We need our own rubber track undercarriage for the ground investigation rigs we build for our field crews. The bases we get now are sealed units, and when something wears inside one the rig stands for weeks. So it has to be running gear that our workshop can take apart and put right: two driven tracks and a frame, no deck. Each rig brings its own deck, and we'll cut its feet to suit your frame between the tracks. Figure on 50 a year.

Payload is 1,800 kg at 3 km/h. It has to climb a 30 degree slope, steer on it, and stay parked there with the hydraulics dead. Clay packs and freezes in the tracks, so I want at least 50 kN of pull from the two together. It goes on a trailer: at most 2.8 m long, 2.2 m wide and 800 kg. We cross soft fields, so keep the average ground pressure under 35 kPa fully loaded, and leave 200 mm clear under the middle of the machine. The rig supplies 20 MPa and up to 100 litres a minute for each side, through two G1/2 lines and a G1/4 drain. There's no electricity down there.

It works in slurry and grit, and nobody will grease the wheels. The crew must be able to take up a stretched track on site with what's in the van, and a stone caught in a track mustn't break anything. I'd like 1,500 hours of travelling before an overhaul. Our shop does steel fabrication and machining. The press brake can't fold a deep, narrow channel, and we have no forging or pressing dies.

The designer's answer:

## What the slope and the clay ask of each track

At the mass limit the loaded machine weighs 2,600 kg, or 25.5 kN. The sprocket has 14 teeth at 72 mm pitch, a pitch radius of 160 mm.

- Climbing: 25.5 × sin 30° plus 6% rolling drag is 14 kN, or 1,100 N·m a sprocket.
- Steering on the slope: with a ground friction of 0.7, the outer track needs about 4 kN more, 1,800 N·m in all. I rate the drive at 2,000 N·m continuous.
- Breaking free: 25 kN a track, 4,000 N·m.
- Parking: 1,020 N·m a sprocket, without pressure.
- A ridge under one roller a side: about 12 kN on that roller.

## Choices that shape the machine

| Alternative | Why it loses |
|---|---|
| Tracks 230 wide | 25.5 kN on 2 × 0.23 × 1.54 m is 36 kPa |
| Plate deck, 8 mm, between the sides | About 145 kg against 48 kg for two tubes; the total passes 800 kg |
| Closed box beams above the rollers | They must start above the roller rims, at 176 mm, so they end up higher or shallower, and every shaft end needs a pedestal |
| Motor directly on the sprocket | Needs about 1,370 ml a turn and a 1,020 N·m brake |
| One planetary stage | Needs about 370 ml, and 260 N·m at the brake |
| Sealed bought track drive | The workshop can't repair it |
| Screw track adjuster | Its thread lies inside the beam, where no spanner can swing |

So: tracks 280 wide, open-bottomed side beams with the rollers between their webs, two crossbeams, and a two-stage drive in each sprocket. Eight rollers a side at 220 mm pitch give 1,540 mm of ground contact. The gauge is 1,690 mm.

## A frame the press brake can fold

Each side beam is 150 wide and 187 high, in 8 mm steel. As one channel it is too deep for the brake, so it is two angles welded along the top. With 12 kN midway between crossbeams 1,497 mm apart, the webs alone see 4.5 kN·m / 93 cm³ = 48 MPa.

The crossbeams, 100 × 80 × 6, sit in notches in the inner webs, 243 mm above ground. The deck's feet stand on their tops, at 323 mm. With the whole payload on the middle of one, 8.8 kN × 845 mm / 45.5 cm³ = 164 MPa. Six gussets brace the corners. Behind the rear crossbeam only 48 mm remains before the end plate, too little for one.

The drive hangs on a 15 mm plate beside the sprocket. At stall the bare plate would reach 31 kN × 67.5 mm / 6.1 cm³ = 340 MPa. The 75 mm wide guard welded round its edge therefore works as a flange, and brings the section through the bore to about 115 MPa.

## Two planetary stages inside the sprocket

A 125 ml orbital motor gives 398 N·m at 20 MPa. Two stages with sun 23, planets 22 and a shared ring of 67 teeth give 14.3 to 1. With 87.5% efficiency that is 4,980 N·m, or 31 kN a track. At 3 km/h the motor turns at 710 rpm and takes 89 l/min before leakage.

At stall each second-stage post carries 25 kN. Two needle rows share it, 12.5 kN each against 30 kN static. One row would last about a tenth as long. The outer main bearing takes 31 × 44 / 47 = 29 kN from the pull, against 155 kN static.

The brake sits on the fast shaft. Disc springs press ten wet faces with 7.8 kN: at 28 mm mean radius and a friction of 0.115 that is 250 N·m, or 3,600 N·m at the sprocket. About 6 MPa of working pressure releases it, with almost nothing to spare over the springs at full lift, so that is to be tested.

## Wheels that nobody greases

Rollers and idlers run in oil on bronze bushes, behind metal face seals, which stand grit better than rubber lips. The roller shafts are fixed. On the bottom rollers, flats on their ends bear on strips in the beam, so those screws carry no weight. Bending is 6 kN × 40 mm / 2.64 cm³ = 91 MPa.

## Taking up the track and letting a stone pass

Driving astern, the idler bears twice the track's pull: 25 kN at rated torque, 62 kN at stall. The recoil spring is preloaded to about 25 kN, so it stays shut in normal driving, then gives 25 mm for a stone. Beyond about 31 kN it stands on a solid stop. A steel sleeve welded to the spring's rear seat covers the coils, and the front seat slides in its open end. A grease cylinder in line with it sets the tension; 62 kN on its 50 mm rod is 32 MPa. A new track uses 60 mm of its stroke, and 40 mm remains for stretch. The grease valve faces a 70 mm hole in the outer web.

## Pieces, materials and processes at 50 machines a year

| Pieces | Material | Process and what it asks |
|---|---|---|
| Beam angles | S355 | Laser cut, one fold each |
| Frame plates | S355 | Laser or plasma cut; the drive's seat is bored after welding |
| Guard | S355 | Laser-cut strip, rolled to a bow |
| Crossbeams, guides, seat strips | S355 | Sawn from tube and flat bar |
| Roller shells and shafts, collars, adjuster cylinder and rod, brake piston | C45 | Turned; running faces hardened or ground |
| Hub, gear case, sprocket, idler | 42CrMo4 | Sand cast, 100 of each a year, then turned |
| Suns, planets, input shaft | 16MnCr5 | Turned, hobbed, case hardened, ground |
| Planet carriers, idler axles | 42CrMo4 | Quenched and tempered, turned; the carriers' posts milled from the solid |
| Thrust plates | 42CrMo4 | Laser cut, hardened, ground |
| Yoke arms, yoke plate | S355 | Sawn and milled; plasma cut |
| Recoil spring | Spring steel | Coiled, ends ground |
| Spring sleeve | S235 | Cut from 1 mm sheet, rolled, its seam welded and ground flush |

Tracks, motors, valve blocks, bearings, bushes, seals, friction discs and fasteners are bought.

## Hoses

The rig's lines screw into a counterbalance valve block on each motor, and the drain into the motor. One 6 mm steel pipe a side runs from the block to the brake. There is no wiring.

## Building and opening it

The fittings are welded into the open angles, then the angles into beams, and the beams to the crossbeams. Rollers and drives are built on the bench. Bottom rollers go in from below, top rollers from above, drives from outside. The tensioner slides in from the front and isn't bolted, as the track holds it. The track goes on last, with the adjuster run back. For service, a circlip frees the drive's cover and opens the gears from outside.

## Check against the brief

| Target | Verdict |
|---|---|
| 50 a year | Met: the castings need patterns, but no made piece needs a forging or pressing die |
| 1,800 kg payload | Met at rest: 164 MPa in the crossbeam, which yields at 355; shocks on rough ground to be tested |
| 3 km/h | Missed in continuous travel, reached in short runs only: 89 l/min before leakage, at 710 rpm. Motors of this size are usually rated for about 600 rpm continuous, which is 2.5 km/h. It needs 160 ml motors of the next larger size, rated for 100 l/min continuous, on gears of 14.3 × 125 / 160 = 11.2 to 1: that is 555 rpm, with flow and pull unchanged. The hub, input shaft and tooth counts have to be worked out to suit, and the pull from a standstill measured |
| Climb and steer on 30° | Met on torque, 1,800 of 2,000 N·m; grip to be tested. Tipping isn't settled: midway along the tracks, the loaded machine's centre of gravity must lie below 770 mm / tan 30° = 1,330 mm, so we need each rig's from you |
| Park without pressure | Met by calculation, 3,600 against 1,020 N·m, and 2,800 at 11.2 to 1; friction to be tested |
| 50 kN pull | Met with the sprockets turning: 62 kN, also with the larger motors. To be tested from a standstill, where such motors give less and may fall short of 50 kN; on open ground, grip limits it |
| 2.8 × 2.2 m | Met: about 2.48 m, 2.52 with a worn track; 1.97 m |
| 800 kg | Met: 712 kg, which leaves 88 for the larger motors |
| 35 kPa | Met: 30 kPa at the mass limit |
| 200 mm under the middle | Met: 243 mm |
| G1/2 and G1/4 lines | Met: two G1/2 ports in each valve block, one G1/4 in each motor |
| Wheels without greasing | To be tested |
| Track tension on site | Met: grease gun and spanner, with 40 mm of stroke left |
| Stone in the track | To be tested; 25 mm of give |
| 1,500 hours | To be tested; the second-stage needles are estimated at 2,600 h at rated torque and top speed |
| Repairable in the workshop | Met: the running gear is screwed, pressed or clipped together, save for the brake pipe's brazed eyes and the sleeve on the spring's rear seat, which is cut off and welded anew; pressed parts and the preloaded spring need a press |

Trade-offs, and what they leave open:

- Stall is for breaking free, not for working. It puts about 400 MPa in the second-stage posts, 260 MPa of shear in their carrier's neck and, astern, 31 kN × 38.7 mm / 2.64 cm³ = 455 MPa in the idler axles. Quenched and tempered, their 42CrMo4 yields at 550 MPa or more, 317 in shear. The wall behind the recoil spring sees 330 MPa astern, and S355 yields at 345 in its 20 mm. That is too close, so it must be made thicker.
- The recoil spring clears the rollers and the beam's top by only 4 mm, so clay can pack there. Frozen in the coils, it would take away the give for a stone, so a 1 mm sleeve from seat to seat keeps it out. That leaves 2 mm to the rollers; whether the sleeve lasts in that gap has to be tested. Thin slurry can still seep in through the 0.5 mm gap round the front seat; whether the spring stays free when that freezes has to be tested too.
- The valve blocks hang 132 mm above ground beside the tracks, and the guards 81 mm above ground, within the tracks' width. Nothing shields the blocks yet; if your crews meet stones or stumps that high, they need a guard plate.

The model below still has the 125 ml motors and their 14.3 to 1 gears. These hold up its release, for the speed, and so does the wall behind the recoil spring.

design.py (build123d, millimetres) builds the pieces and their assembly, and ends with product, the parts list, where each made piece names the folder of its shop programs. Its other words: bodies: what moves as one, the first standing still; joins: how the copies of a body hold; joints: a tree, each at 0 in the pose drawn; stops: copies that meet at the end of a range; couples: gears, screws, belts and cables; springs: their two ends; order: each copy with the way it comes from, and how far; show: about six seconds of the product at work; carries: the load of its use; yearly: how many are made in a year; spec: the ratings, loads, sizes and flows of such a product; drives: what moves each axis; tools: tool points with their payload. Part 1 of 3:

FILE: design.py
"""Rubber track crawler undercarriage, 1,800 kg payload. The idlers lead (-x); the left side is at -y."""
import math

from build123d import *


# ---- Layout
GAUGE = 1690
SIDES = {"left": -1, "right": 1}
ROLLERS, ROLLER_PITCH, ROLLER_R = 8, 220, 67
SPROCKET_X, SPROCKET_Z = 1058, 206
CARRIER_X, CARRIER_Z = 5, 303
IDLER_Z = 200
CROSS_X = (-735, 762)

# ---- Track 280 x 72 x 72; heights are measured outward from its inner face
TRACK_W, PITCH, LINKS = 280, 72, 72
TRACK_T, VALLEY, EDGE_IN, EDGE_OUT = 42, 21, 4, 19
CORD = 8.4  # depth of the steel cords
SLOT_W, SKIN_IN, SKIN_OUT = 28, 14, 18  # the tooth pockets are closed by a skin
LUG_TOP, LUG_FOOT, LUG_IN, LUG_OUT = 27, 60, 23, 119
SIPES, SIPE = 12, 1
FAN_SIPES, FAN_STEP, FAN_L, FAN_POLE = 4, 11, 24, 32  # on a lug's sloping end they spread from a pole above its edge
BRIDGE_H, SADDLE_R, SADDLE_H = 32, 19, 12
HORN_H, HORN_FOOT, HORN_TOP, HORN_Y = 29, (32, 22), (23, 13), 25.5
SAG_R = 22000  # the upper run hangs on this radius
FIRST_LINK_X = 977

# ---- Frame
BEAM_W, BEAM_T, BEAM_R = 150, 8, 10  # of S355MC, the cold-forming grade, which bears a bend radius of one thickness
BEAM_FRONT, BEAM_REAR, BEAM_LOW, BEAM_TOP = -1118, 860, 93, 280
NOSE_CLIP = (50, 57)
IDLER_SLOT_W, IDLER_SLOT_END, IDLER_SLOT_R = 86, -840, 20  # the horns, 73 across, pass through it when the idler recoils
WINDOW, WINDOW_R = (134, 113), 7
GREASE_X, GREASE_Z, GREASE_D, GREASE_SCREWS, LID_SCREW = -646, 219, 70, 85, 6
CROSS_W, CROSS_H, CROSS_T, CROSS_R, CROSS_LOW = 100, 80, 6, 12, 243
CROSS_END, CAP_T, CAP_STEP, VENT_D = 48, 5, 3, 6  # the caps end CROSS_END short of the track's middle
GUSSET, GUSSET_LAND, GUSSET_T = 105, 12, 10
BRACKET_W, BRACKET_T, BRACKET_TOP, BRACKET_CLIP = 62, 10, 321, 8
END_T, EAR_OUT, EAR_H = 25, 138, 33
PLATE_T, GUARD_R, GUARD_T, GUARD_W = 15, 115, 10, 75
STRIP_L, STRIP_T, STRIP_H = 1600, 10, 25
DOUBLER_L = 90  # the yoke's screws stop short of it at full recoil with the adjuster run back
GUIDE_L, GUIDE_W, GUIDE_H, GUIDE_FRONT, GUIDE_PLAY = 295, 10, 12, -1112, 1
BULKHEAD_T, BULKHEAD_LOW, BULKHEAD_PLAY = 20, 150, 1
WELD_GAP = 0.2

# ---- Rollers; lengths are measured from the middle
SHELL_HALF, DISH_HALF, DISH_R = 55, 48, (47, 60)
WAIST_R, WAIST_HALF, TREAD_IN, RIM_BREAK = 34, 32, 39, 2
JOURNAL_D, JOURNAL_PLAY, SEAT_D, PRESS = 30, 0.06, 28, 0.05
BUSH_OD, BUSH_GRIP, BUSH_L, BUSH_FLANGE, BUSH_RIM = 34, 0.08, 16, 42, 2  # a wrapped bush comes BUSH_GRIP over its seat
SEAL = (38, 51, 16, 2, 5)  # duo-cone face seal: bore, outside, length between its cups' floors, gap between the cups, cord of the load rings
SEAL_RAMP, SEAL_LIP, SEAL_ROOM = 10, 0.4, 1.5  # each cup has a ramp behind a lip, and is SEAL_ROOM larger than the seal there
SLEEVE_D, SLEEVE_L, END_PLAY = 35, 17, 0.2
SHIELD_D, SHIELD_T, SHIELD_BREAK = 78, 5, 4
COLLAR_D, COLLAR_T, LABYRINTH = 60, 8, 1
SHAFT_FLAT, SHAFT_THREAD = 11, 24
ROLLER_CLIP_GROOVE, ROLLER_CLIP_SLOT, ROLLER_CLIP_T = 26.6, 1.6, 1.5  # DIN 471 28 x 1.5: backs a bottom roller's collar against the track's side thrust
SHIM_T, SHIM_H = 1.5, 25  # shims are picked from 0.8 to 3 to suit the welded frame
CHAMBER_R, OIL_HOLE_D, OIL_HOLE_R = 25, 3, 23  # with the seals' rooms, each wheel holds 60 ml
OIL_PLUG, OIL_PLUG_L, OIL_SINK = (10, 1), 8, 1  # DIN 906 M10x1

# ---- Idler and tensioner; lengths are measured back from the idler's axle
RIB_R, RIB_W, IDLER_RIM, IDLER_RIM_W, IDLER_WEB = 130, 24, (95, 110), 56, 16
IDLER_BOSS_R, IDLER_BOSS_CONE, IDLER_CONE_H = 38, 30, 15
ARM_H, ARM_T, ARM_L, ARM_PLAY, ARM_SCREWS, ARM_THREAD = 45, 20, 138, 1.5, 24, 24
ARM_NOSE, ARM_NOSE_R, ARM_RELIEF, AXLE_PIN_D = 28, 10, 44, 5
YOKE_PLATE_T, YOKE_BOSS_D, YOKE_INSET = 25, 76, 1
TENSIONER_Z = 215  # the spring lies midway between the rollers' rims and the beam's top, 4 clear of both
SPRING_OD, SPRING_WIRE, SPRING_COILS, SPRING_FITTED, SPRING_FREE = 105, 21, 14, 400, 505  # 25 kN preload, the idler's load astern at rated torque; 31 kN on the stop
SPRING_SEAT_D, SPRING_SEAT_T, SPRING_PILOT_D = 106, 12, 61
SPRING_SLEEVE, SPRING_LAP = (107, 109), 9  # bore and outside, 2 clear of the rollers' rims; how far it laps either seat
RECOIL, ADJUST, WEAR = 25, 60, 40  # a new track is tight with the rod ADJUST out, and WEAR more is left
ROD_D, ROD_PLAY, ROD_L, ROD_BORE, ROD_THREAD, BLEED_D = 50, 0.08, 160, (20, 40), 24, 2  # 320 bar when the drive stalls astern
BARREL_D, BARREL_BORE, BARREL_DEPTH, BARREL_L, BARREL_PILOT_L, GREASE_WAY_D = 72, 50.2, 162, 205, 35, 25
WIPER, ROD_SEAL, WEAR_RINGS = (58, 0, 5), (60, 24, 8), ((55, 9, 10), (55, 38, 10))  # groove diameter, depth in, length
STEM_D, STEM_BODY_D, STEM_IN, STEM_OUT, STEM_THREAD, STEM_RELIEF, TOMMY_D, LOOSE = 20, 32, 28, 28, 32, (16, 5), 8, 0.5
RETAINER_PILOT_L, PILOT_D, PILOT_FLAT, PILOT_NOSE = 20, 62, 27, (42, 18)
LIP = 0.5  # how far a seal's free lip stands into what it seals
VALVE_AT, VALVE_FLAT, VALVE_FLAT_L = 400, 33, 30  # at full recoil the nipple stops short of the spring's sleeve
VALVE_THREAD, VALVE_L, VALVE_AF, VALVE_RING = (14, 1.5), 14, 19, (18, 1.5)  # on a sealing ring DIN 7603

# ---- Travel drive; heights are measured outward from the sprocket's middle
TEETH, TIP_R, GULLET_R, TOOTH_R, SPROCKET_T = 14, 164, 26, 9, 24
RECESS_R, WEB_T = 110, 14
SPIGOT_D, FLANGE_D, BOLT_CIRCLE, BOLTS, SPIGOT_PLAY, FRAME_PLAY = 160, 200, 180, 8, 0.08, 0.24
FLANGE_DOWEL_D, DOWEL_FIT, DOWEL_HOLE_D = 10, 0.03, 10.4  # four dowels in each flange bear before the screws do, if it slips at stall; tight in the drive, free in plate and sprocket
CASE_DOWEL_IN, SPROCKET_DOWEL_IN = 11, 9  # both holes are blind, so that the turning dowels are shut in
MOUNT, HUB_BACK, HUB_FLANGE_T = -60, -118, 15
CASE_NECK_D, CASE_FLANGE_T, CASE_D, CASE_END = 166, 16, 158, 100
MAIN_SEAL, MAIN_SEAL_AT, CASE_LIP_D, CASE_GAP = (127, 141, 25, 3, 6.5), -49.5, 154, 2  # as SEAL
SEAL_TROUGH = (50, 69, -64)  # cast into the hub under the main seal: inner radius, outer radius, floor
BEARING_ID, BEARING_OD, BEARING_W, BEARING_CUP_W = 90, 125, 23, 18  # 32918, two back to back: 47 between their centres of pressure
SHOULDER_D, SHOULDER_W, PRELOAD_SHIM = 118, 3, (110, 0.5)  # the shim is picked for 0.05 of preload
HUB_JOURNAL, CASE_BORE, DOWEL_SEAT = 90.01, 124.97, 7.97  # k5, N7, S6
MODULE, RING_Z, BACKLASH, RING_TIP_R, CHIP_ROOM = 2, 67, 0.15, 65.3, 5
SUN_Z, PLANET_Z, PLANETS = 23, 22, 5  # in both stages. The suns float; the second's flanks bear 1,120 MPa at rated torque and 1,780 at stall
RACE_D, NEEDLE_OD, NEEDLE_L, NEEDLE_PLAY, ROWS1, ROWS2 = 26, 30, 17, 0.02, 1, 2  # K26x30x17: 30 kN static a row, against 7 (first stage) and 13 (second) at stall
POST_D, POST_PLAY, POST_FILLET, POST_BREAK, POST_THREAD = 23, 0.04, 1, 0.4, 9  # 410 MPa at the root at stall
CARRIER_R, CARRIER_T, POST_PLATE_R, POST_PLATE_T, WASHER, FLOAT = 59, 9, 59, 3.5, (25, 35, 1.5), 0.3
SHANK_Z, SHANK_L, SHANK_NECK, SHANK_FILLET, SHANK_TIGHT = 28, 36, (50, 16), 2, 0.01  # the teeth are cut SHANK_TIGHT thicker than the hub's measured spaces
CARRIER_SCREW_R, CARRIER_SCREW_L, CARRIER_SCREW_FREE, CARRIER_THREAD = 37.7, 40, 20, 34  # the screws stand free in the hub down to their thread, and follow the carrier's twist
SPLINE_M, SPLINE_Z, DISC_SPLINE_Z, SPLINE_BACKLASH, NECK_D, NECK_L = 1, 24, 44, 0.08, 21, 16
SUN_HUB_D, SUN2_BORE, THRUST_DISC = 38, 26.5, (30, 47, 2.75)
CARDAN_M, CARDAN_Z, CARDAN_ANGLE, CARDAN_D, CARDAN_IN = 25.4 / 12, 12, 30, (23, 28), (27, 52)  # OMSS 125: ANS B92.1 spline 12/24, from 27 to 52 beyond its flange
CARDAN_SPACE = 4.308  # OMSS: the spline is corrected, and its spaces are so wide on the pitch circle
INPUT_BEARING, INPUT_SEAL, INPUT_SHOULDER_D = (30, 55, 9), (30, 47, 7), 35  # 16006
COVER_AT, COVER_D, COVER_T, COVER_BOSS_D, COVER_TOP, COVER_CORD = 82.5, 140, 7, 116, 96, 2.5
CLIP_GROOVE, CLIP_T, GROOVE_PLAY = 144, 4, 0.15  # DIN 472 140 x 4; closed, its lugs leave 117.6 free
LEAD_IN, LEAD_IN_L = 0.7, 2  # for the cover's O-ring, at the case's mouth and again behind the circlip's groove
COVER_PLUG, COVER_PLUG_R, COVER_PLUG_L, COVER_TURN = (16, 1.5), 47, 10, 35
PISTON_D, PISTON_SMALL, PISTON_BORE, PISTON_PLAY, PISTON_CORD = 100, 88, 48, 0.1, 3
PISTON_L, PISTON_NOSE, BRAKE_STEP, BRAKE_LIFT = (13, 15, 3), 64, -94, 1.2
BRAKE_SPRING = (80, 41, 3, 4.15)  # DIN 2093 B 80, two in series: outside, bore, thickness, fitted height
DISCS, DISC_T, DOWELS, DOWEL_D, DOWEL_L, DOWEL_R = 5, 2, 4, 8, 40, 37
BACKING_T = 4.5  # ground between 4 and 4.9 to suit the measured pack, which sets BRAKE_LIFT within 0.1
PORT_ANGLE, PORT_AT, PORT_FLAT, PORT_FLAT_END, PORT_THREAD, PORT_D = 45, -96.5, 75, -84, 12, 4
MOTOR_FLANGE_D, MOTOR_FLANGE_T, MOTOR_PILOT, MOTOR_BOLT_CIRCLE, MOTOR_THREAD = 145, 12, 6, 125, 22
MOTOR_CORD, MOTOR_RING_D, MOTOR_RING_DEPTH = 3, 108, 2.4  # the O-ring round the pilot and its recess
MOTOR_W, MOTOR_BODY_END, MOTOR_END, MOTOR_TIES, MOTOR_SEAMS = 104, -204, -221, 76, (-148, -156)
MOTOR_PAD, MOTOR_PANEL, MOTOR_RELIEF = (88, 32), (38, 26), 1.5
BLOCK_T, BLOCK_H, BLOCK_W, BLOCK_AT, BLOCK_SCREWS, WORK_PORTS, BLOCK_PLUGS = 48, 144, 64, -152, (80, 24), 36, 104
DRAIN_AT, G12, G14 = -192, (20.96, 1.814), (13.16, 1.337)  # ISO 228 G1/2 work ports, G1/4 drain
PIPE_D, PIPE_WALL, PIPE_R, BANJO_D, BANJO_H, BANJO_REACH, BANJO_GRIP = 6, 1, 18, 17, 12, 20, 8

# ---- Worked out
ROLLER_Z = TRACK_T + ROLLER_R
ROLLER_X = [(k - (ROLLERS - 1) / 2) * ROLLER_PITCH for k in range(ROLLERS)]
INSIDE = BEAM_W / 2 - BEAM_T
END_BACK = BEAM_REAR + END_T
WRAP_R = TEETH * PITCH / math.tau - CORD
BRACKET_Y = INSIDE - BEAM_R
SHAFT_HALF, CARRIER_HALF = INSIDE - SHIM_T, BRACKET_Y - SHIM_T
COLLAR_FACE = CARRIER_HALF - 1
COLLAR_FLOOR = COLLAR_FACE - COLLAR_T
SEAL_AT = COLLAR_FLOOR - SEAL[2] / 2
BUSH_FACE = COLLAR_FLOOR - SLEEVE_L - END_PLAY
ARM_Y = INSIDE - ARM_PLAY - ARM_T / 2
ROD_AT = ARM_L + YOKE_PLATE_T
BARREL_MOUTH = ROD_AT + ADJUST
SPRING_AT = BARREL_MOUTH + BARREL_L + SPRING_SEAT_T
SPRING_END = SPRING_AT + SPRING_FITTED
BULKHEAD_AT = SPRING_END + SPRING_SEAT_T
CASE_SEAT = -SPROCKET_T / 2
BEARING_AT = MOUNT + HUB_FLANGE_T
SHOULDER_AT = BEARING_AT + BEARING_W
BEARING_END = SHOULDER_AT + SHOULDER_W + BEARING_W
HUB_FACE = BEARING_END + PRELOAD_SHIM[1]
PLANET1_W, PLANET2_W = ROWS1 * NEEDLE_L, ROWS2 * NEEDLE_L
PLANET2_AT = HUB_FACE + CARRIER_T + WASHER[2]
POST_TOP = PLANET2_AT + PLANET2_W + FLOAT
CARRIER_AT = POST_TOP + POST_PLATE_T + FLOAT
PLANET1_AT = CARRIER_AT + CARRIER_T + WASHER[2]
PIN_TOP = PLANET1_AT + PLANET1_W + FLOAT
THRUST_AT = PIN_TOP + POST_PLATE_T + FLOAT
ORBIT = MODULE * (SUN_Z + PLANET_Z) / 2
PILOT_FACE = HUB_BACK + MOTOR_PILOT
PISTON_AT = PILOT_FACE + BRAKE_LIFT
PACK_AT = PISTON_AT + sum(PISTON_L)
PACK_END = PACK_AT + 2 * DISCS * DISC_T
BRAKE_FLOOR = PACK_END + BACKING_T
INPUT_SEAL_AT = BRAKE_FLOOR + INPUT_BEARING[2] + 2
PIPE_Y = (PORT_FLAT + BANJO_H / 2) * math.sin(math.radians(PORT_ANGLE))
BLOCK_X, BLOCK_Z = -(MOTOR_W + BLOCK_T) / 2, BLOCK_AT - BLOCK_W / 2
PLANET1_RATIO = (1 + RING_Z / SUN_Z) * RING_Z / PLANET_Z  # on its carrier
RATIO = 1 - (1 + RING_Z / SUN_Z) ** 2  # -14.3 motor turns for one of the sprocket
COARSE = {4: 0.7, 6: 1, 8: 1.25, 10: 1.5, 12: 1.75, 20: 2.5}
CLEARANCE = {4: 4.5, 8: 9, 10: 11, 12: 13.5}
UP = (Align.CENTER, Align.CENTER, Align.MIN)
DOWN = (Align.CENTER, Align.CENTER, Align.MAX)


# ---- Sketches and tools that several pieces share
def polar(radius, degrees, centre=(0, 0)):
    return (centre[0] + radius * math.cos(math.radians(degrees)), centre[1] + radius * math.sin(math.radians(degrees)))


def outline(points, plane=Plane.XZ):
    """A closed outline through points; on Plane.XZ it is a half section (radius, height) to revolve."""
    with BuildSketch(plane) as sketch:
        with BuildLine():
            Polyline(*points, close=True)
        make_face()
    return sketch.sketch


def both_ends(half):
    """A contour that runs from the middle out to +z, with its mirror image before it."""
    return [(r, -z) for r, z in reversed(half)] + half


def tapped(d, depth, pitch=None):
    """A blind tapped hole down from z = 0, drilled three pitches deeper."""
    pitch = pitch or COARSE[d]
    core, floor = round(d - pitch + 0.01, 1) / 2, -depth - 3 * pitch
    with BuildPart() as hole:
        revolve(outline([(0, 0), (d / 2, 0), (d / 2, -depth), (core, -depth), (core, floor), (0, floor - core * math.tan(math.radians(20)))]), Axis.Z)
    return hole.part


def sink(d):
    """Diameter of the countersink for an ISO 10642 screw, which then lies 0.1 deep."""
    return round(2.24 * d + 0.2, 2)


def broken(radius, start, end, by):
    """A cylinder's contour with both edges broken; by is negative for a bore."""
    return [(radius - by, start), (radius, start + abs(by)), (radius, end - abs(by)), (radius - by, end)]


def ramp(seal, depth):
    """Radius of a face seal's cup at a depth behind the lapped faces."""
    return seal[1] / 2 + SEAL_ROOM - (depth - seal[3] / 2 - 4 * SEAL_LIP) * math.tan(math.radians(SEAL_RAMP))


def seal_cup(seal, at, way):
    """The contour of a cup from its floor to its mouth; it lies on this side of lapped faces at that height."""
    floor, mouth, lip = seal[2] / 2, seal[3] / 2, seal[1] / 2 + SEAL_ROOM - SEAL_LIP
    contour = [(ramp(seal, floor), floor), (lip + SEAL_LIP, mouth + 4 * SEAL_LIP), (lip, mouth + 2 * SEAL_LIP), (lip, mouth + SEAL_LIP), (lip + SEAL_LIP, mouth)]
    return [(r, at + way * depth) for r, depth in contour]


def flank(module, teeth, thin, radius, angle=20):
    """Half the angle that an involute tooth takes at a radius; thin is its backlash."""
    pressure = math.radians(angle)
    at = math.acos(min(1, module * teeth / 2 * math.cos(pressure) / radius))
    return math.degrees((math.pi / 2 - thin / module) / teeth + math.tan(pressure) - pressure - math.tan(at) + at)


def gear(module, teeth, thin, root=None, tip=None, angle=20):
    """The outline of a spur gear with a tooth on +x; with negative backlash, the room inside a ring gear or splined bore."""
    root, tip = root or module * (teeth / 2 - 1.25), tip or module * (teeth / 2 + 1)
    foot = max(root, module * teeth / 2 * math.cos(math.radians(angle)))
    side = [(r, flank(module, teeth, thin, r, angle)) for r in (foot, 0.6 * foot + 0.4 * tip, tip)]
    with BuildSketch() as sketch:
        with BuildLine():
            for k in range(teeth):
                a, step = 360 * k / teeth, 360 / teeth
                for way in (-1, 1):
                    ThreePointArc(*[polar(r, a + way * half) for r, half in side])
                    if foot > root:
                        Line(polar(root, a + way * side[0][1]), polar(foot, a + way * side[0][1]))
                CenterArc((0, 0), tip, a - side[2][1], 2 * side[2][1])
                CenterArc((0, 0), root, a + side[0][1], step - 2 * side[0][1])
        make_face()
    return sketch.sketch


RING_TEETH = (MODULE, RING_Z, -BACKLASH, RING_TIP_R, MODULE * (RING_Z / 2 + 1.25))
CARRIER_SPLINE, HUB_SPLINE = ((MODULE, teeth, 0, MODULE * (teeth / 2 - 1), MODULE * (teeth / 2 + 1.15)) for teeth in (SUN_Z, SHANK_Z))
SUN_SPLINE, DISC_SPLINE = ((SPLINE_M, teeth, 0, SPLINE_M * (teeth / 2 - 1), SPLINE_M * (teeth / 2 + 1.2)) for teeth in (SPLINE_Z, DISC_SPLINE_Z))
CARDAN_THIN = math.pi * CARDAN_M / 2 - CARDAN_SPACE
CARDAN_SPLINE = (CARDAN_M, CARDAN_Z, CARDAN_THIN, CARDAN_D[0] / 2, CARDAN_D[1] / 2, CARDAN_ANGLE)
FLANGE_DOWELS = [polar(BOLT_CIRCLE / 2, middle + way * 180 / BOLTS) for middle in (PORT_ANGLE, PORT_ANGLE + 180) for way in (-1, 1)]  # symmetric about the brake port, so that one hub fits both sides


# ---- The track's path: round the sprocket, carrier roller, idler, and the first and last bottom rollers
def wraps(idler_x):
    """Each wheel as (centre, radius at the track's inner face, angle at which the track meets it, angle at which it leaves, sag radius of the run that follows)."""
    wheels = [((SPROCKET_X, SPROCKET_Z), WRAP_R, SAG_R), ((CARRIER_X, CARRIER_Z), ROLLER_R, SAG_R), ((idler_x, IDLER_Z), RIB_R + SADDLE_H, None),
              ((ROLLER_X[0], ROLLER_Z), ROLLER_R, None), ((ROLLER_X[-1], ROLLER_Z), ROLLER_R, None)]
    runs = []
    for (a, ra, sag), (b, rb, _) in zip(wheels, wheels[1:] + wheels[:1]):
        span, heading = math.dist(a, b), math.degrees(math.atan2(b[1] - a[1], b[0] - a[0]))
        lean = ((sag + ra) ** 2 + span ** 2 - (sag + rb) ** 2) / (2 * (sag + ra) * span) if sag else (ra - rb) / span
        leave = heading - math.degrees(math.acos(lean))
        hang = polar(sag + ra, leave, a) if sag else None
        runs.append((leave, math.degrees(math.atan2(hang[1] - b[1], hang[0] - b[0])) if sag else leave))
    return [(c, r, runs[k - 1][1], runs[k][0], sag) for k, (c, r, sag) in enumerate(wheels)]


def cord_line(idler_x):
    """The cords' closed line in the side view; it starts where the track leaves the last bottom roller."""
    wheels = wraps(idler_x)
    edges = []
    for (a, ra, _, leave, sag), (b, rb, meet, on, _) in zip(wheels[-1:] + wheels[:-1], wheels):
        start, end = polar(ra + CORD, leave, a), polar(rb + CORD, meet, b)
        if sag:
            middle = polar(CORD - sag, leave - (leave - meet) % 360 / 2, polar(sag + ra, leave, a))
            edges.append(Edge.make_three_point_arc(start, middle, end))
        else:
            edges.append(Edge.make_line(start, end))
        edges.append(Edge.make_three_point_arc(end, polar(rb + CORD, meet + (on - meet) % 360 / 2, b), polar(rb + CORD, on, b)))
    return edges


IDLER_X = -SPROCKET_X
for _ in range(3):  # the adjuster sets the idler where the track's length asks
    IDLER_X += (sum(edge.length for edge in cord_line(IDLER_X)) - LINKS * PITCH) / 2
LINK_START = (FIRST_LINK_X - ROLLER_X[-1]) % PITCH
SPROCKET_TURN = (wraps(IDLER_X)[0][2] + (LINK_START + PITCH / 2 - cord_line(IDLER_X)[0].length) * 360 / (TEETH * PITCH) + 180 / TEETH) % (360 / TEETH) - 180 / TEETH


def track_link():
    """Two lugs, the core's bridge and saddle, and two guide horns; x runs along the track, z outward from its inner face."""
    with BuildPart() as link:
        with BuildSketch(Plane.XZ):
            with BuildLine():
                Polyline((-LUG_FOOT / 2, VALLEY - 3), (-LUG_FOOT / 2, SKIN_IN + 1), (LUG_FOOT / 2, SKIN_IN + 1), (LUG_FOOT / 2, VALLEY - 3))
                for way in (-1, 1):
                    SagittaArc((way * LUG_FOOT / 2, VALLEY - 3), (way * LUG_TOP / 2, TRACK_T), way * 2.5)
                Line((-LUG_TOP / 2, TRACK_T), (LUG_TOP / 2, TRACK_T))
            make_face()
        extrude(amount=TRACK_W / 2, both=True)
        step = (LUG_OUT - LUG_IN) / (SIPES + 1)
        crown = [(LUG_IN + k * step + dy, TRACK_T - dz) for k in range(1, SIPES + 1) for dy, dz in ((-SIPE, 0), (0, SIPE), (SIPE, 0))]
        lug = [(SLOT_W / 2 + 1, SKIN_IN + 1), (SLOT_W / 2 + 1, VALLEY), (LUG_IN, TRACK_T), *crown, (LUG_OUT, TRACK_T), (TRACK_W / 2 - 1, EDGE_OUT - 1), (TRACK_W / 2 - 1, SKIN_IN + 1)]
        extrude(outline(lug, Plane.YZ), amount=LUG_FOOT, both=True, mode=Mode.INTERSECT)
        with BuildSketch(Plane((0, LUG_OUT, TRACK_T), x_dir=(1, 0, 0), z_dir=(0, TRACK_T - EDGE_OUT + 1, TRACK_W / 2 - 1 - LUG_OUT))):
            with Locations((0, -FAN_POLE)):
                with PolarLocations(FAN_POLE + 1 + FAN_L / 2, FAN_SIPES, 90 - FAN_STEP * (FAN_SIPES - 1) / 2, FAN_STEP * FAN_SIPES):
                    Rectangle(FAN_L, SIPE)
        extrude(amount=-SIPE, mode=Mode.SUBTRACT)
        with BuildSketch(Plane.XY.offset(2)):
            with Locations((0, HORN_Y)):
                Rectangle(*HORN_FOOT)
        with BuildSketch(Plane.XY.offset(-HORN_H)):
            with Locations((0, HORN_Y - 2)):
                Rectangle(*HORN_TOP)
        loft()
        mirror(about=Plane.XZ)
        with BuildSketch(Plane.XZ):
            with Locations((0, SADDLE_R - SADDLE_H)):
                Circle(SADDLE_R)
            with Locations((0, SKIN_IN + 2)):
                Rectangle(PITCH, PITCH, align=(Align.CENTER, Align.MIN), mode=Mode.SUBTRACT)
        extrude(amount=HORN_Y - 4, both=True)
        extrude(outline([(-LUG_TOP / 2 - 2, SKIN_IN + 2), (LUG_TOP / 2 + 2, SKIN_IN + 2), (LUG_TOP / 2 - 1, BRIDGE_H), (1 - LUG_TOP / 2, BRIDGE_H)]), amount=LUG_IN, both=True)
    return link.part


def make_track():
    edges = [Plane.XZ * edge for edge in cord_line(IDLER_X)]

    def frame(along):
        for edge in edges:
            if along <= edge.length:
                point, way = edge @ (along / edge.length), edge % (along / edge.length)
                out = Vector(way.Z, 0, -way.X)
                return Plane(point - out * CORD, x_dir=way, z_dir=out)
            along -= edge.length

    half = [(SLOT_W / 2, SKIN_IN), (SLOT_W / 2, 0), (SHELL_HALF + 10, 0), (TRACK_W / 2, EDGE_IN), (TRACK_W / 2, EDGE_OUT - 2), (LUG_OUT + 8, VALLEY), (SLOT_W / 2, VALLEY), (SLOT_W / 2, SKIN_OUT)]
    link = track_link()
    with BuildPart() as track:
        sweep(frame(0) * outline(half + [(-y, z) for y, z in reversed(half)], Plane.YZ), Wire(edges))
        with Locations(*[frame(LINK_START + k * PITCH) for k in range(LINKS)]):
            add(link, clean=False)
    return track.part


# ---- Frame. The side pieces stand about the track's middle plane, with the inboard side at +y
def beam_section(inset=0):
    with BuildSketch(Plane.YZ) as sketch:
        with Locations((0, BEAM_LOW)):
            Rectangle(BEAM_W - 2 * inset, BEAM_TOP - BEAM_LOW - inset, align=(Align.CENTER, Align.MIN))
        fillet(sketch.vertices().group_by(Axis.Y)[-1], BEAM_R + BEAM_T - inset)
    return sketch.sketch


def beam_angle(web):
    """Half a side beam, with its web on this side of y."""
    with BuildPart() as angle:
        extrude(Pos(BEAM_FRONT, 0, 0) * beam_section(), amount=BEAM_REAR - BEAM_FRONT, dir=(1, 0, 0))
        extrude(Pos(BEAM_FRONT, 0, 0) * beam_section(BEAM_T), amount=BEAM_REAR - BEAM_FRONT, dir=(1, 0, 0), mode=Mode.SUBTRACT)
        extrude(outline([(BEAM_FRONT, BEAM_LOW), (BEAM_FRONT + NOSE_CLIP[0], BEAM_LOW), (BEAM_FRONT, BEAM_LOW + NOSE_CLIP[1])]), amount=BEAM_W, both=True, mode=Mode.SUBTRACT)
        with BuildSketch(Plane.XY.offset(BEAM_TOP)):  # room for the idler and the carrier roller
            with Locations((BEAM_FRONT, 0)):
                RectangleRounded(2 * (IDLER_SLOT_END - BEAM_FRONT), IDLER_SLOT_W, IDLER_SLOT_R)
            with Locations((CARRIER_X, 0)):
                RectangleRounded(*WINDOW, WINDOW_R)
        extrude(amount=-BEAM_T, mode=Mode.SUBTRACT)
        with BuildSketch(Plane.XZ):  # the roller screws
            with Locations(*[(x, ROLLER_Z) for x in ROLLER_X]):
                Circle(CLEARANCE[12] / 2)
        extrude(amount=BEAM_W, both=True, mode=Mode.SUBTRACT)
        split(bisect_by=Plane.XZ, keep=Keep.TOP if web < 0 else Keep.BOTTOM)  # the brake can't fold so deep a channel: two angles, welded along the top and ground flush
    return angle.part


def make_left_outer_beam():
    with BuildPart() as beam:
        add(beam_angle(-1))
        with BuildSketch(Plane.XZ):  # the way to the grease valve, and two M6 threads for a lid
            with Locations((GREASE_X, GREASE_Z)):
                Circle(GREASE_D / 2)
                with GridLocations(GREASE_SCREWS, 0, 2, 1):
                    Circle(LID_SCREW / 2)
        extrude(amount=BEAM_W, mode=Mode.SUBTRACT)
    return beam.part


def make_left_inner_beam():
    with BuildPart() as beam:
        add(beam_angle(1))
        with BuildSketch(Plane.XZ.offset(WELD_GAP - CROSS_END)):  # notches for the crossbeams
            with Locations(*[(x, CROSS_LOW + CROSS_H / 2) for x in CROSS_X]):
                RectangleRounded(CROSS_W + 2 * WELD_GAP, CROSS_H, CROSS_R)
        extrude(amount=-BEAM_W, mode=Mode.SUBTRACT)
    return beam.part


def make_right_outer_beam():
    left = make_left_outer_beam()
    with BuildPart() as beam:
        mirror(left, about=Plane.XZ)
    return beam.part


def make_right_inner_beam():
    left = make_left_inner_beam()
    with BuildPart() as beam:
        mirror(left, about=Plane.XZ)
    return beam.part


def make_end_plate():
    """Closes the beam; x is inboard, y is up. Its two ears take the guard."""
    neck = BEAM_W / 2 + GUARD_T
    with BuildPart() as plate:
        with BuildSketch() as sketch:
            with BuildLine():
                Polyline((-BEAM_W / 2, BEAM_LOW), (EAR_OUT, BEAM_LOW), (EAR_OUT, BEAM_LOW + EAR_H), (neck, BEAM_LOW + EAR_H + END_T), (neck, BEAM_TOP - EAR_H - END_T),
                         (EAR_OUT, BEAM_TOP - EAR_H), (EAR_OUT, BEAM_TOP), (-BEAM_W / 2, BEAM_TOP), close=True)
            make_face()
            fillet(sketch.vertices().group_by(Axis.X)[0].sort_by(Axis.Y)[-1], BEAM_R + BEAM_T)
            fillet(sketch.vertices().group_by(Axis.X)[-2], END_T)
        extrude(amount=END_T)
    return plate.part


def guard_legs():
    """For the upper and the lower leg: its inner corner on the end plate, seen from the drive's axis, and the angle at which it meets the bow."""
    legs = []
    for way, height in ((1, BEAM_TOP - GUARD_T - 2), (-1, BEAM_LOW + GUARD_T + 2)):
        foot = (END_BACK - SPROCKET_X, height - SPROCKET_Z)
        legs.append((foot, math.degrees(math.atan2(foot[1], foot[0]) - way * math.acos(GUARD_R / math.hypot(*foot)))))
    return legs


def make_motor_plate():
    (top, top_angle), (low, low_angle) = guard_legs()
    with BuildPart() as plate:
        with BuildSketch():
            with BuildLine():
                Polyline(polar(GUARD_R, top_angle), top, low, polar(GUARD_R, low_angle))
                CenterArc((0, 0), GUARD_R, low_angle, top_angle - low_angle)
            make_face()
        extrude(amount=PLATE_T / 2, both=True)
        Hole(SPIGOT_D / 2)  # H8
        with PolarLocations(BOLT_CIRCLE / 2, BOLTS):
            Hole(CLEARANCE[10] / 2)
        with Locations(*FLANGE_DOWELS):
            Hole(DOWEL_HOLE_D / 2)
    return plate.part


def guard_ends():
    """Where the legs' inner faces end: the outer corners touch the end plate."""
    return [polar(GUARD_T * abs(math.tan(math.radians(angle - way * 90))), angle - way * 90, foot) for way, (foot, angle) in zip((1, -1), guard_legs())]


def make_guard():
    (_, top_angle), (_, low_angle) = guard_legs()
    with BuildPart() as guard:
        with BuildSketch():
            with BuildLine():
                for radius in (GUARD_R, GUARD_R + GUARD_T):
                    CenterArc((0, 0), radius, low_angle, top_angle - low_angle)
                for end, angle in zip(guard_ends(), (top_angle, low_angle)):
                    Polyline(polar(GUARD_R, angle), end, polar(GUARD_T, angle, end), polar(GUARD_R + GUARD_T, angle))
            make_face()
        extrude(amount=GUARD_W / 2, both=True)
    return guard.part


CROSS_L = GAUGE - 2 * (CROSS_END + CAP_T)


def make_crossbeam():
    with BuildPart() as tube:
        with BuildSketch():
            RectangleRounded(CROSS_W, CROSS_H, CROSS_R)
            RectangleRounded(CROSS_W - 2 * CROSS_T, CROSS_H - 2 * CROSS_T, CROSS_R - CROSS_T, mode=Mode.SUBTRACT)
        extrude(amount=CROSS_L / 2, both=True)
    return tube.part


def make_cap():
    with BuildPart() as cap:
        with BuildSketch():
            RectangleRounded(CROSS_W - 2 * CAP_STEP, CROSS_H - 2 * CAP_STEP, CROSS_R - CAP_STEP)
            with Locations((0, -CROSS_H / 4)):
                Circle(VENT_D / 2, mode=Mode.SUBTRACT)  # vents the tube into the side beam while it is welded
        extrude(amount=CAP_T / 2, both=True)
    return cap.part


def make_gusset():
    with BuildPart() as gusset:
        extrude(outline([(GUSSET_LAND, 0), (GUSSET, 0), (GUSSET, GUSSET_LAND), (GUSSET_LAND, GUSSET), (0, GUSSET), (0, GUSSET_LAND)], Plane.XY), amount=GUSSET_T / 2, both=True)
    return gusset.part


def make_bracket():
    """Stands where the beam's bend begins to fall."""
    with BuildPart() as bracket:
        with BuildSketch() as sketch:
            with Locations((0, BEAM_TOP - CARRIER_Z)):
                Rectangle(BRACKET_W, BRACKET_TOP - BEAM_TOP, align=(Align.CENTER, Align.MIN))
            chamfer(sketch.vertices().group_by(Axis.Y)[-1], BRACKET_CLIP)
            Circle(CLEARANCE[12] / 2, mode=Mode.SUBTRACT)
        extrude(amount=BRACKET_T)
    return bracket.part


def make_seat_strip():
    with BuildPart() as strip:
        Box(STRIP_L, STRIP_T, STRIP_H)
    return strip.part


DOUBLER_LOW = ROLLER_Z + SHAFT_FLAT + STRIP_H


def make_doubler():
    """Lies inside the inner web, from the seat strip up to the crossbeam, whose foot it spreads."""
    with BuildPart() as doubler:
        Box(DOUBLER_L, CROSS_LOW - DOUBLER_LOW, STRIP_T)
    return doubler.part


def make_guide():
    """The yoke slides on its underside, and is led in by the mitre."""
    x, z = GUIDE_L / 2, GUIDE_H / 2
    with BuildPart() as guide:
        extrude(outline([(GUIDE_H - x, -z), (x, -z), (x, z), (-x, z)]), amount=GUIDE_W / 2, both=True)
    return guide.part


def make_bulkhead():
    """Backs the spring's retainer; the flat in its hole keeps the grease valve pointing out (+x), at the hole in the outer plate."""
    with BuildPart() as plate:
        with BuildSketch() as sketch:
            with Locations((0, BULKHEAD_LOW - TENSIONER_Z)):
                Rectangle(2 * (INSIDE - WELD_GAP), BEAM_TOP - BEAM_T - BULKHEAD_LOW, align=(Align.CENTER, Align.MIN))
            chamfer(sketch.vertices().group_by(Axis.Y)[-1], BEAM_R)
            with BuildSketch(mode=Mode.SUBTRACT):
                Circle(PILOT_D / 2 + BULKHEAD_PLAY)
                with Locations((PILOT_FLAT + BULKHEAD_PLAY, 0)):
                    Rectangle(PILOT_D, 2 * PILOT_D, align=(Align.MIN, Align.CENTER), mode=Mode.SUBTRACT)
        extrude(amount=BULKHEAD_T / 2, both=True)
    return plate.part


# ---- Rollers and idler
CHAMBER_END, BUSH_SEAT, WHEEL_CUP = BUSH_FACE - BUSH_L, BUSH_FACE - BUSH_RIM, seal_cup(SEAL, SEAL_AT, -1)
# Half the bore of a roller or idler from the oil chamber out: bush seat, room for the bush's flange, seal cup, room for the collar
WHEEL_BORE = [(BUSH_OD / 2, CHAMBER_END), (BUSH_OD / 2, BUSH_SEAT - 0.5), (BUSH_OD / 2 + 0.5, BUSH_SEAT), (CHAMBER_R, BUSH_SEAT), (CHAMBER_R, WHEEL_CUP[0][1]), *WHEEL_CUP,
              (COLLAR_D / 2 + LABYRINTH, WHEEL_CUP[-1][1]), (COLLAR_D / 2 + LABYRINTH, DISH_HALF - 0.5), (COLLAR_D / 2 + LABYRINTH + 0.5, DISH_HALF)]
OIL_HOLES = [polar(OIL_HOLE_R, angle) for angle in (90, 270)]


def oil_room():
    """The chamber between the bushes, and two holes from it to each seal: oil runs in at the lower, and air leaves by the upper."""
    with BuildPart() as room:
        Cylinder(CHAMBER_R, 2 * CHAMBER_END)
        with Locations(*OIL_HOLES):
            Cylinder(OIL_HOLE_D / 2, 2 * BUSH_FACE)
    return room.part


SHELL_DISH = [(DISH_R[0], DISH_HALF), (DISH_R[1], SHELL_HALF)]
SHELL_RIM = [(WAIST_R, WAIST_HALF), (ROLLER_R - RIM_BREAK, TREAD_IN), (ROLLER_R, TREAD_IN + RIM_BREAK), (ROLLER_R, SHELL_HALF - RIM_BREAK), (ROLLER_R - RIM_BREAK, SHELL_HALF)]
WAIST_FILLET = 4


def make_roller_shell():
    with BuildPart() as shell:
        revolve(outline(both_ends(WHEEL_BORE + SHELL_DISH) + both_ends(SHELL_RIM)[::-1]), Axis.Z)
        fillet(shell.edges().filter_by(GeomType.CIRCLE).filter_by(lambda e: abs(e.radius - WAIST_R) < 0.01), WAIST_FILLET)
        add(oil_room(), mode=Mode.SUBTRACT)
        with Locations(Plane.YZ):  # the oil filler
            Cylinder(OIL_PLUG[0] / 2, ROLLER_R, align=UP, mode=Mode.SUBTRACT)
    return shell.part


def shaft_contour(half):
    """Half a fixed shaft from the middle out: the journal, and the seat of the collar."""
    journal, seat = (JOURNAL_D - JOURNAL_PLAY) / 2, (SEAT_D + PRESS) / 2
    return [(journal, COLLAR_FLOOR - 0.3), (journal - 0.3, COLLAR_FLOOR), (seat, COLLAR_FLOOR), (seat, half - 1), (seat - 0.6, half)]


def plain_shaft(half):
    return outline([(0, -half), *both_ends(shaft_contour(half)), (0, half)])


def make_carrier_shaft(half=CARRIER_HALF):
    with BuildPart() as shaft:
        revolve(plain_shaft(half), Axis.Z)
        with Locations(Pos(0, 0, half), Pos(0, 0, -half) * Rot(180, 0, 0)):
            add(tapped(12, SHAFT_THREAD), mode=Mode.SUBTRACT)
    return shaft.part


def make_roller_shaft():
    with BuildPart() as shaft:
        add(make_carrier_shaft(SHAFT_HALF))
        with BuildSketch(Plane.XY.offset(COLLAR_FACE), Plane.YX.offset(COLLAR_FACE)):  # grooves for the circlips
            Circle(JOURNAL_D / 2)
            Circle(ROLLER_CLIP_GROOVE / 2, mode=Mode.SUBTRACT)
        extrude(amount=ROLLER_CLIP_SLOT, mode=Mode.SUBTRACT)
        with Locations(*[(0, SHAFT_FLAT + STRIP_H / 2, way * (COLLAR_FACE + STRIP_H / 2)) for way in (-1, 1)]):  # flats for the seat strips
            Box(2 * SEAT_D, STRIP_H, STRIP_H, mode=Mode.SUBTRACT)
    return shaft.part


def make_roller_shim():
    """Fills the gap between a shaft's end and the frame; it slides over the screw along +y."""
    with BuildPart() as shim:
        with BuildSketch() as sketch:
            with Locations((0, SHAFT_FLAT - 1)):
                Rectangle(SEAT_D, SHIM_H, align=(Align.CENTER, Align.MAX))
            fillet(sketch.vertices(), 2)
            with Locations((0, SHIM_H / 2)):
                SlotCenterToCenter(SHIM_H, CLEARANCE[12], rotation=90, mode=Mode.SUBTRACT)
        extrude(amount=SHIM_T)
    return shim.part


AXLE_HALF = ARM_Y + ARM_T / 2
AXLE_PIN_Y = (COLLAR_FACE + AXLE_HALF) / 2


def make_idler_axle():
    with BuildPart() as axle:
        revolve(plain_shaft(AXLE_HALF), Axis.Z)
        with BuildSketch(Plane.XZ):
            with GridLocations(0, 2 * AXLE_PIN_Y, 1, 2):
                Circle(AXLE_PIN_D / 2)
        extrude(amount=SEAT_D, both=True, mode=Mode.SUBTRACT)
    return axle.part


COLLAR_CUP = seal_cup(SEAL, SEAL_AT, 1)[::-1]
COLLAR_NOSE = COLLAR_CUP[0][1]
COLLAR_OUT = [(COLLAR_D / 2 - 0.5, COLLAR_NOSE), (COLLAR_D / 2, COLLAR_NOSE + 0.5), (COLLAR_D / 2, COLLAR_FACE - SHIELD_T), (SHIELD_D / 2, COLLAR_FACE - SHIELD_T),
              (SHIELD_D / 2, COLLAR_FACE - SHIELD_BREAK), (SHIELD_D / 2 - SHIELD_BREAK, COLLAR_FACE)]
COLLAR_BORE = [*COLLAR_CUP, (SEAT_D / 2 + 0.3, COLLAR_FLOOR), (SEAT_D / 2, COLLAR_FLOOR + 0.3), (SEAT_D / 2, COLLAR_FACE)]


def make_collar():
    """The cup of the seal's fixed half. Its floor backs the thrust sleeve, and its flange shields the gap."""
    with BuildPart() as collar:
        revolve(outline(COLLAR_OUT + COLLAR_BORE[::-1]), Axis.Z)
    return collar.part


IDLER_CONE = [(IDLER_BOSS_R, IDLER_WEB / 2 + IDLER_CONE_H), (IDLER_BOSS_R + IDLER_CONE_H * math.tan(math.radians(IDLER_BOSS_CONE)), IDLER_WEB / 2)]
IDLER_DISH = [(IDLER_BOSS_R - 1, DISH_HALF), *IDLER_CONE, (IDLER_RIM[0] - 3, IDLER_WEB / 2), (IDLER_RIM[0], IDLER_RIM_W / 2)]
IDLER_TREAD = [(IDLER_RIM[1] - 1, IDLER_RIM_W / 2), (IDLER_RIM[1], IDLER_RIM_W / 2 - 1), (IDLER_RIM[1], RIB_W / 2 + 1), (RIB_R - 2, RIB_W / 2 - 1), (RIB_R, RIB_W / 2 - 3)]
IDLER_FILLER = Pos((IDLER_CONE[0][0] + IDLER_CONE[1][0]) / 2, 0, (IDLER_WEB + IDLER_CONE_H) / 2) * Rot(0, 90 - IDLER_BOSS_CONE, 0)
IDLER_FILLER_THREAD, IDLER_FILLER_DEPTH, IDLER_FILLET = 12, 25, 5


def make_idler():
    with BuildPart() as wheel:
        revolve(outline(both_ends(WHEEL_BORE) + IDLER_DISH + IDLER_TREAD + [(r, -z) for r, z in (IDLER_DISH + IDLER_TREAD)[::-1]]), Axis.Z)
        fillet(wheel.edges().filter_by(GeomType.CIRCLE).filter_by(lambda e: abs(abs(e.arc_center.Z) - IDLER_WEB / 2) < 0.01), IDLER_FILLET)
        add(oil_room(), mode=Mode.SUBTRACT)
        with Locations(IDLER_FILLER * Pos(0, 0, 2)):  # the oil filler
            Cylinder(OIL_PLUG[0] / 2, IDLER_FILLER_THREAD + 2, align=DOWN, mode=Mode.SUBTRACT)
            Cylinder((OIL_PLUG[0] - OIL_PLUG[1]) / 2, IDLER_FILLER_DEPTH + 2, align=DOWN, mode=Mode.SUBTRACT)
    return wheel.part


# ---- Tensioner; z runs back from the idler's axle, x points outboard
ARM_BORE, TENSIONER_RISE = SEAT_D + 0.1, TENSIONER_Z - IDLER_Z


def make_yoke_arm():
    """Lies flat: x runs back from the axle's bore, and the idler is below."""
    with BuildPart() as arm:
        with BuildSketch() as sketch:
            with Locations((ARM_L, 0)):
                Rectangle(ARM_L + ARM_NOSE, ARM_H, align=(Align.MAX, Align.CENTER))
            fillet(sketch.vertices().group_by(Axis.X)[0], ARM_NOSE_R)
        extrude(amount=ARM_T / 2, both=True)
        Hole(ARM_BORE / 2)
        with Locations((0, 0, COLLAR_FACE - ARM_Y)):  # room for the collar
            Box(2 * ARM_RELIEF, ARM_H, ARM_T, align=DOWN, mode=Mode.SUBTRACT)
        with Locations(Pos(0, 0, AXLE_PIN_Y - ARM_Y) * Rot(90, 0, 0)):
            Cylinder(AXLE_PIN_D / 2, ARM_H, mode=Mode.SUBTRACT)
        with Locations(Plane.YZ.offset(ARM_L)):
            with GridLocations(ARM_SCREWS, 0, 2, 1):
                add(tapped(10, ARM_THREAD), mode=Mode.SUBTRACT)
    return arm.part


def make_yoke_plate():
    """y is up, and the piston rod stands on its underside."""
    with BuildPart() as plate:
        with BuildSketch() as sketch:
            Rectangle(2 * (AXLE_HALF - YOKE_INSET), ARM_H - 2 * YOKE_INSET)
            with Locations((0, TENSIONER_RISE)):
                Circle(YOKE_BOSS_D / 2)
            fillet(sketch.vertices().filter_by(lambda v: abs(v.X) < YOKE_BOSS_D / 2 - 0.1), YOKE_PLATE_T / 2)
        extrude(amount=-YOKE_PLATE_T)
        with Locations((0, TENSIONER_RISE)):
            CounterSinkHole(CLEARANCE[12] / 2, sink(12) / 2, counter_sink_angle=90)
        with GridLocations(2 * ARM_Y, ARM_SCREWS, 2, 2):
            Hole(CLEARANCE[10] / 2)
    return plate.part


ROD_TIP, BLEED_AT = ROD_AT + ROD_L, BARREL_MOUTH + WEAR + sum(ROD_SEAL[1:]) - BLEED_D
ROD_OUT = [(ROD_D / 2 - 1, ROD_AT), ((ROD_D - ROD_PLAY) / 2, ROD_AT + 1), ((ROD_D - ROD_PLAY) / 2, ROD_TIP - 5), (ROD_D / 2 - 2, ROD_TIP)]


def make_piston_rod():
    """When WEAR is used up its bleed hole passes the seal, and grease runs out before the rod can leave its rings."""
    bore, floor = ROD_BORE[0] / 2, ROD_TIP - ROD_BORE[1]
    with BuildPart() as rod:
        revolve(outline([(0, ROD_AT), *ROD_OUT, (bore, ROD_TIP), (bore, floor), (0, floor - bore * math.tan(math.radians(20)))]), Axis.Z)
        with Locations(Pos(0, 0, ROD_AT) * Rot(180, 0, 0)):
            add(tapped(12, ROD_THREAD), mode=Mode.SUBTRACT)
        with Locations(Pos(0, 0, BLEED_AT) * Rot(0, 90, 0)):
            Cylinder(BLEED_D / 2, ROD_D, align=UP, mode=Mode.SUBTRACT)
    return rod.part


BARREL_FLOOR, BARREL_END, GREASE_WAY_END = BARREL_MOUTH + BARREL_DEPTH, SPRING_AT + BARREL_PILOT_L, VALVE_AT + VALVE_THREAD[0] / 2 + 2

BARREL_OUT = [(BARREL_D / 2 - 1, BARREL_MOUTH), (BARREL_D / 2, BARREL_MOUTH + 1), (BARREL_D / 2, SPRING_AT - SPRING_SEAT_T), *broken(SPRING_SEAT_D / 2, SPRING_AT - SPRING_SEAT_T, SPRING_AT, 1),
              (SPRING_PILOT_D / 2, SPRING_AT), (SPRING_PILOT_D / 2, BARREL_END - 3), (SPRING_PILOT_D / 2 - 3, BARREL_END)]
BARREL_IN = [(WIPER[0] / 2 + 0.5, BARREL_MOUTH), (WIPER[0] / 2, BARREL_MOUTH + 0.5), (WIPER[0] / 2, BARREL_MOUTH + WIPER[2]), (BARREL_BORE / 2, BARREL_MOUTH + WIPER[2]), (BARREL_BORE / 2, BARREL_FLOOR),
             (GREASE_WAY_D / 2, BARREL_FLOOR), (GREASE_WAY_D / 2, GREASE_WAY_END), (0, GREASE_WAY_END + GREASE_WAY_D / 2 * math.tan(math.radians(20)))]


def make_cylinder():
    """The grease cylinder, whose flange is the spring's front seat."""
    with BuildPart() as cylinder:
        revolve(outline([*BARREL_OUT, (0, BARREL_END), *BARREL_IN[::-1]]), Axis.Z)
        for d, depth, length in (ROD_SEAL, *WEAR_RINGS):
            with Locations((0, 0, BARREL_MOUTH + depth)):
                Cylinder(d / 2, length, align=UP, mode=Mode.SUBTRACT)
        with Locations((0, 0, BARREL_END)):
            add(tapped(STEM_D, STEM_THREAD), mode=Mode.SUBTRACT)
        with Locations((VALVE_FLAT, 0, VALVE_AT)):
            Box(BARREL_D, BARREL_D, VALVE_FLAT_L, align=(Align.MIN, Align.CENTER, Align.CENTER), mode=Mode.SUBTRACT)
        with Locations(Pos(0, 0, VALVE_AT) * Rot(0, 90, 0)):
            Cylinder(VALVE_THREAD[0] / 2, BARREL_D, align=UP, mode=Mode.SUBTRACT)
    return cylinder.part


def make_recoil_spring():
    with BuildPart() as spring:
        Cylinder(SPRING_OD / 2, SPRING_FITTED, align=UP)
        Hole(SPRING_OD / 2 - SPRING_WIRE)
    return spring.part


RETAINER_AT, RETAINER_END = SPRING_END - RETAINER_PILOT_L, BULKHEAD_AT + BULKHEAD_T + PILOT_NOSE[1]
RETAINER_OUT = [(SPRING_PILOT_D / 2 - 3, RETAINER_AT), (SPRING_PILOT_D / 2, RETAINER_AT + 3), (SPRING_PILOT_D / 2, SPRING_END), *broken(SPRING_SLEEVE[0] / 2, SPRING_END, BULKHEAD_AT, 1),
                (PILOT_D / 2, BULKHEAD_AT), (PILOT_D / 2, BULKHEAD_AT + BULKHEAD_T), (PILOT_NOSE[0] / 2, RETAINER_END)]


def make_retainer():
    """The spring's rear seat. Its nose is smaller than its flat, so that the taper finds the bulkhead's hole from every side."""
    with BuildPart() as retainer:
        revolve(outline([(0, RETAINER_AT), *RETAINER_OUT, (0, RETAINER_END)]), Axis.Z)
        with Locations((0, 0, RETAINER_END)):
            Hole((STEM_D + LOOSE) / 2)
        with Locations((PILOT_FLAT, 0, BULKHEAD_AT)):
            Box(PILOT_D, PILOT_D, PILOT_D, align=(Align.MIN, Align.CENTER, Align.MIN), mode=Mode.SUBTRACT)
    return retainer.part


def make_spring_sleeve():
    """Welded round the retainer's seat, it keeps clay out of the coils; the cylinder's flange slides in its open end."""
    return make_ring(*SPRING_SLEEVE, SPRING_FITTED + 2 * SPRING_LAP)


STEM_AT, STEM_STOP, STEM_TIP, TOMMY_AT = BARREL_END - STEM_IN, RETAINER_AT - RECOIL, RETAINER_END + STEM_OUT, BARREL_END + STEM_BODY_D
STEM_CONTOUR = [(STEM_D / 2 - 2, STEM_AT), (STEM_D / 2, STEM_AT + 2), (STEM_D / 2, BARREL_END), *broken(STEM_BODY_D / 2, BARREL_END, STEM_STOP, 0.5), (STEM_D / 2, STEM_STOP), (STEM_D / 2, STEM_TIP - 2), (STEM_D / 2 - 2, STEM_TIP)]


def make_stem():
    """Screwed into the cylinder by a tommy bar. Its nut holds the spring's preload, and its shoulder ends the recoil."""
    with BuildPart() as stem:
        revolve(outline([(0, STEM_AT), *STEM_CONTOUR, (0, STEM_TIP)]), Axis.Z)
        with Locations((0, 0, BARREL_END - STEM_RELIEF[1])):
            add(make_ring(STEM_RELIEF[0], STEM_BODY_D, STEM_RELIEF[1]), mode=Mode.SUBTRACT)
        with Locations(Pos(0, 0, TOMMY_AT) * Rot(0, 90, 0)):
            Cylinder(TOMMY_D / 2, 2 * STEM_BODY_D, mode=Mode.SUBTRACT)
    return stem.part


# ---- Travel drive; z points outboard
HUB_SPIGOT_R, CASE_SPIGOT_R = (SPIGOT_D - FRAME_PLAY) / 2, (SPIGOT_D - SPIGOT_PLAY) / 2
HUB_OUT = [(HUB_SPIGOT_R - 1, HUB_BACK), (HUB_SPIGOT_R, HUB_BACK + 1), (HUB_SPIGOT_R, MOUNT), *broken(FLANGE_D / 2, MOUNT, BEARING_AT, 1)]
HUB_CUP = seal_cup(MAIN_SEAL, MAIN_SEAL_AT, -1)[::-1]
HUB_SEAL_BORE = [(CASE_LIP_D / 2 + CASE_GAP, BEARING_AT), (CASE_LIP_D / 2 + CASE_GAP, HUB_CUP[0][1]), *HUB_CUP, (SEAL_TROUGH[1], HUB_CUP[-1][1])]
HUB_TROUGH, TROUGH_R = [(SEAL_TROUGH[1], SEAL_TROUGH[2]), (SEAL_TROUGH[0] + 0.5, SEAL_TROUGH[2]), (SEAL_TROUGH[0], BEARING_AT)], 1.5
HUB_JOURNAL_OUT = [(HUB_JOURNAL / 2, BEARING_AT), (HUB_JOURNAL / 2, HUB_FACE - 1), (HUB_JOURNAL / 2 - 0.4, HUB_FACE)]
RING_FLOOR, INPUT_FLOOR, SHANK_END = HUB_BACK + MOTOR_RING_DEPTH, INPUT_SEAL_AT + INPUT_SEAL[2], HUB_FACE - SHANK_L
SHANK_NECK_AT, HUB_CHIP_AT, SHANK_ROOM_R = HUB_FACE - SHANK_NECK[1], SHANK_END - 3, HUB_SPLINE[4] + 0.2
INPUT_SEAT_D, INPUT_SEAL_SEAT_D = INPUT_BEARING[1] + 0.02, INPUT_SEAL[1]  # H7, H8
HUB_BRAKE_BORE = [(MOTOR_RING_D / 2, HUB_BACK), (MOTOR_RING_D / 2, RING_FLOOR), (PISTON_D / 2 + 0.7, RING_FLOOR), (PISTON_D / 2, RING_FLOOR + 1.5), (PISTON_D / 2, BRAKE_STEP),
                  (PISTON_SMALL / 2 + 0.7, BRAKE_STEP), (PISTON_SMALL / 2, BRAKE_STEP + 2), (PISTON_SMALL / 2, BRAKE_FLOOR),
                  (INPUT_SEAT_D / 2 + 0.5, BRAKE_FLOOR), (INPUT_SEAT_D / 2, BRAKE_FLOOR + 0.5), (INPUT_SEAT_D / 2, BRAKE_FLOOR + INPUT_BEARING[2]),
                  (INPUT_SEAL_SEAT_D / 2 + 0.5, BRAKE_FLOOR + INPUT_BEARING[2]), (INPUT_SEAL_SEAT_D / 2, INPUT_SEAL_AT - 0.5), (INPUT_SEAL_SEAT_D / 2, INPUT_FLOOR), (SUN_HUB_D / 2, INPUT_FLOOR)]
HUB_SPLINE_BORE = [(SUN_HUB_D / 2, INPUT_FLOOR + 2), (HUB_SPLINE[3], INPUT_FLOOR + 2), (HUB_SPLINE[3], SHANK_NECK_AT), (SHANK_ROOM_R, SHANK_NECK_AT), (SHANK_ROOM_R, HUB_FACE - 0.5), (SHANK_ROOM_R + 0.5, HUB_FACE)]
DOWEL_END = PACK_AT - 1 + DOWEL_L
CARRIER_SCREWS = [polar(CARRIER_SCREW_R, 360 * (k + 0.5) / PLANETS) for k in range(PLANETS)]
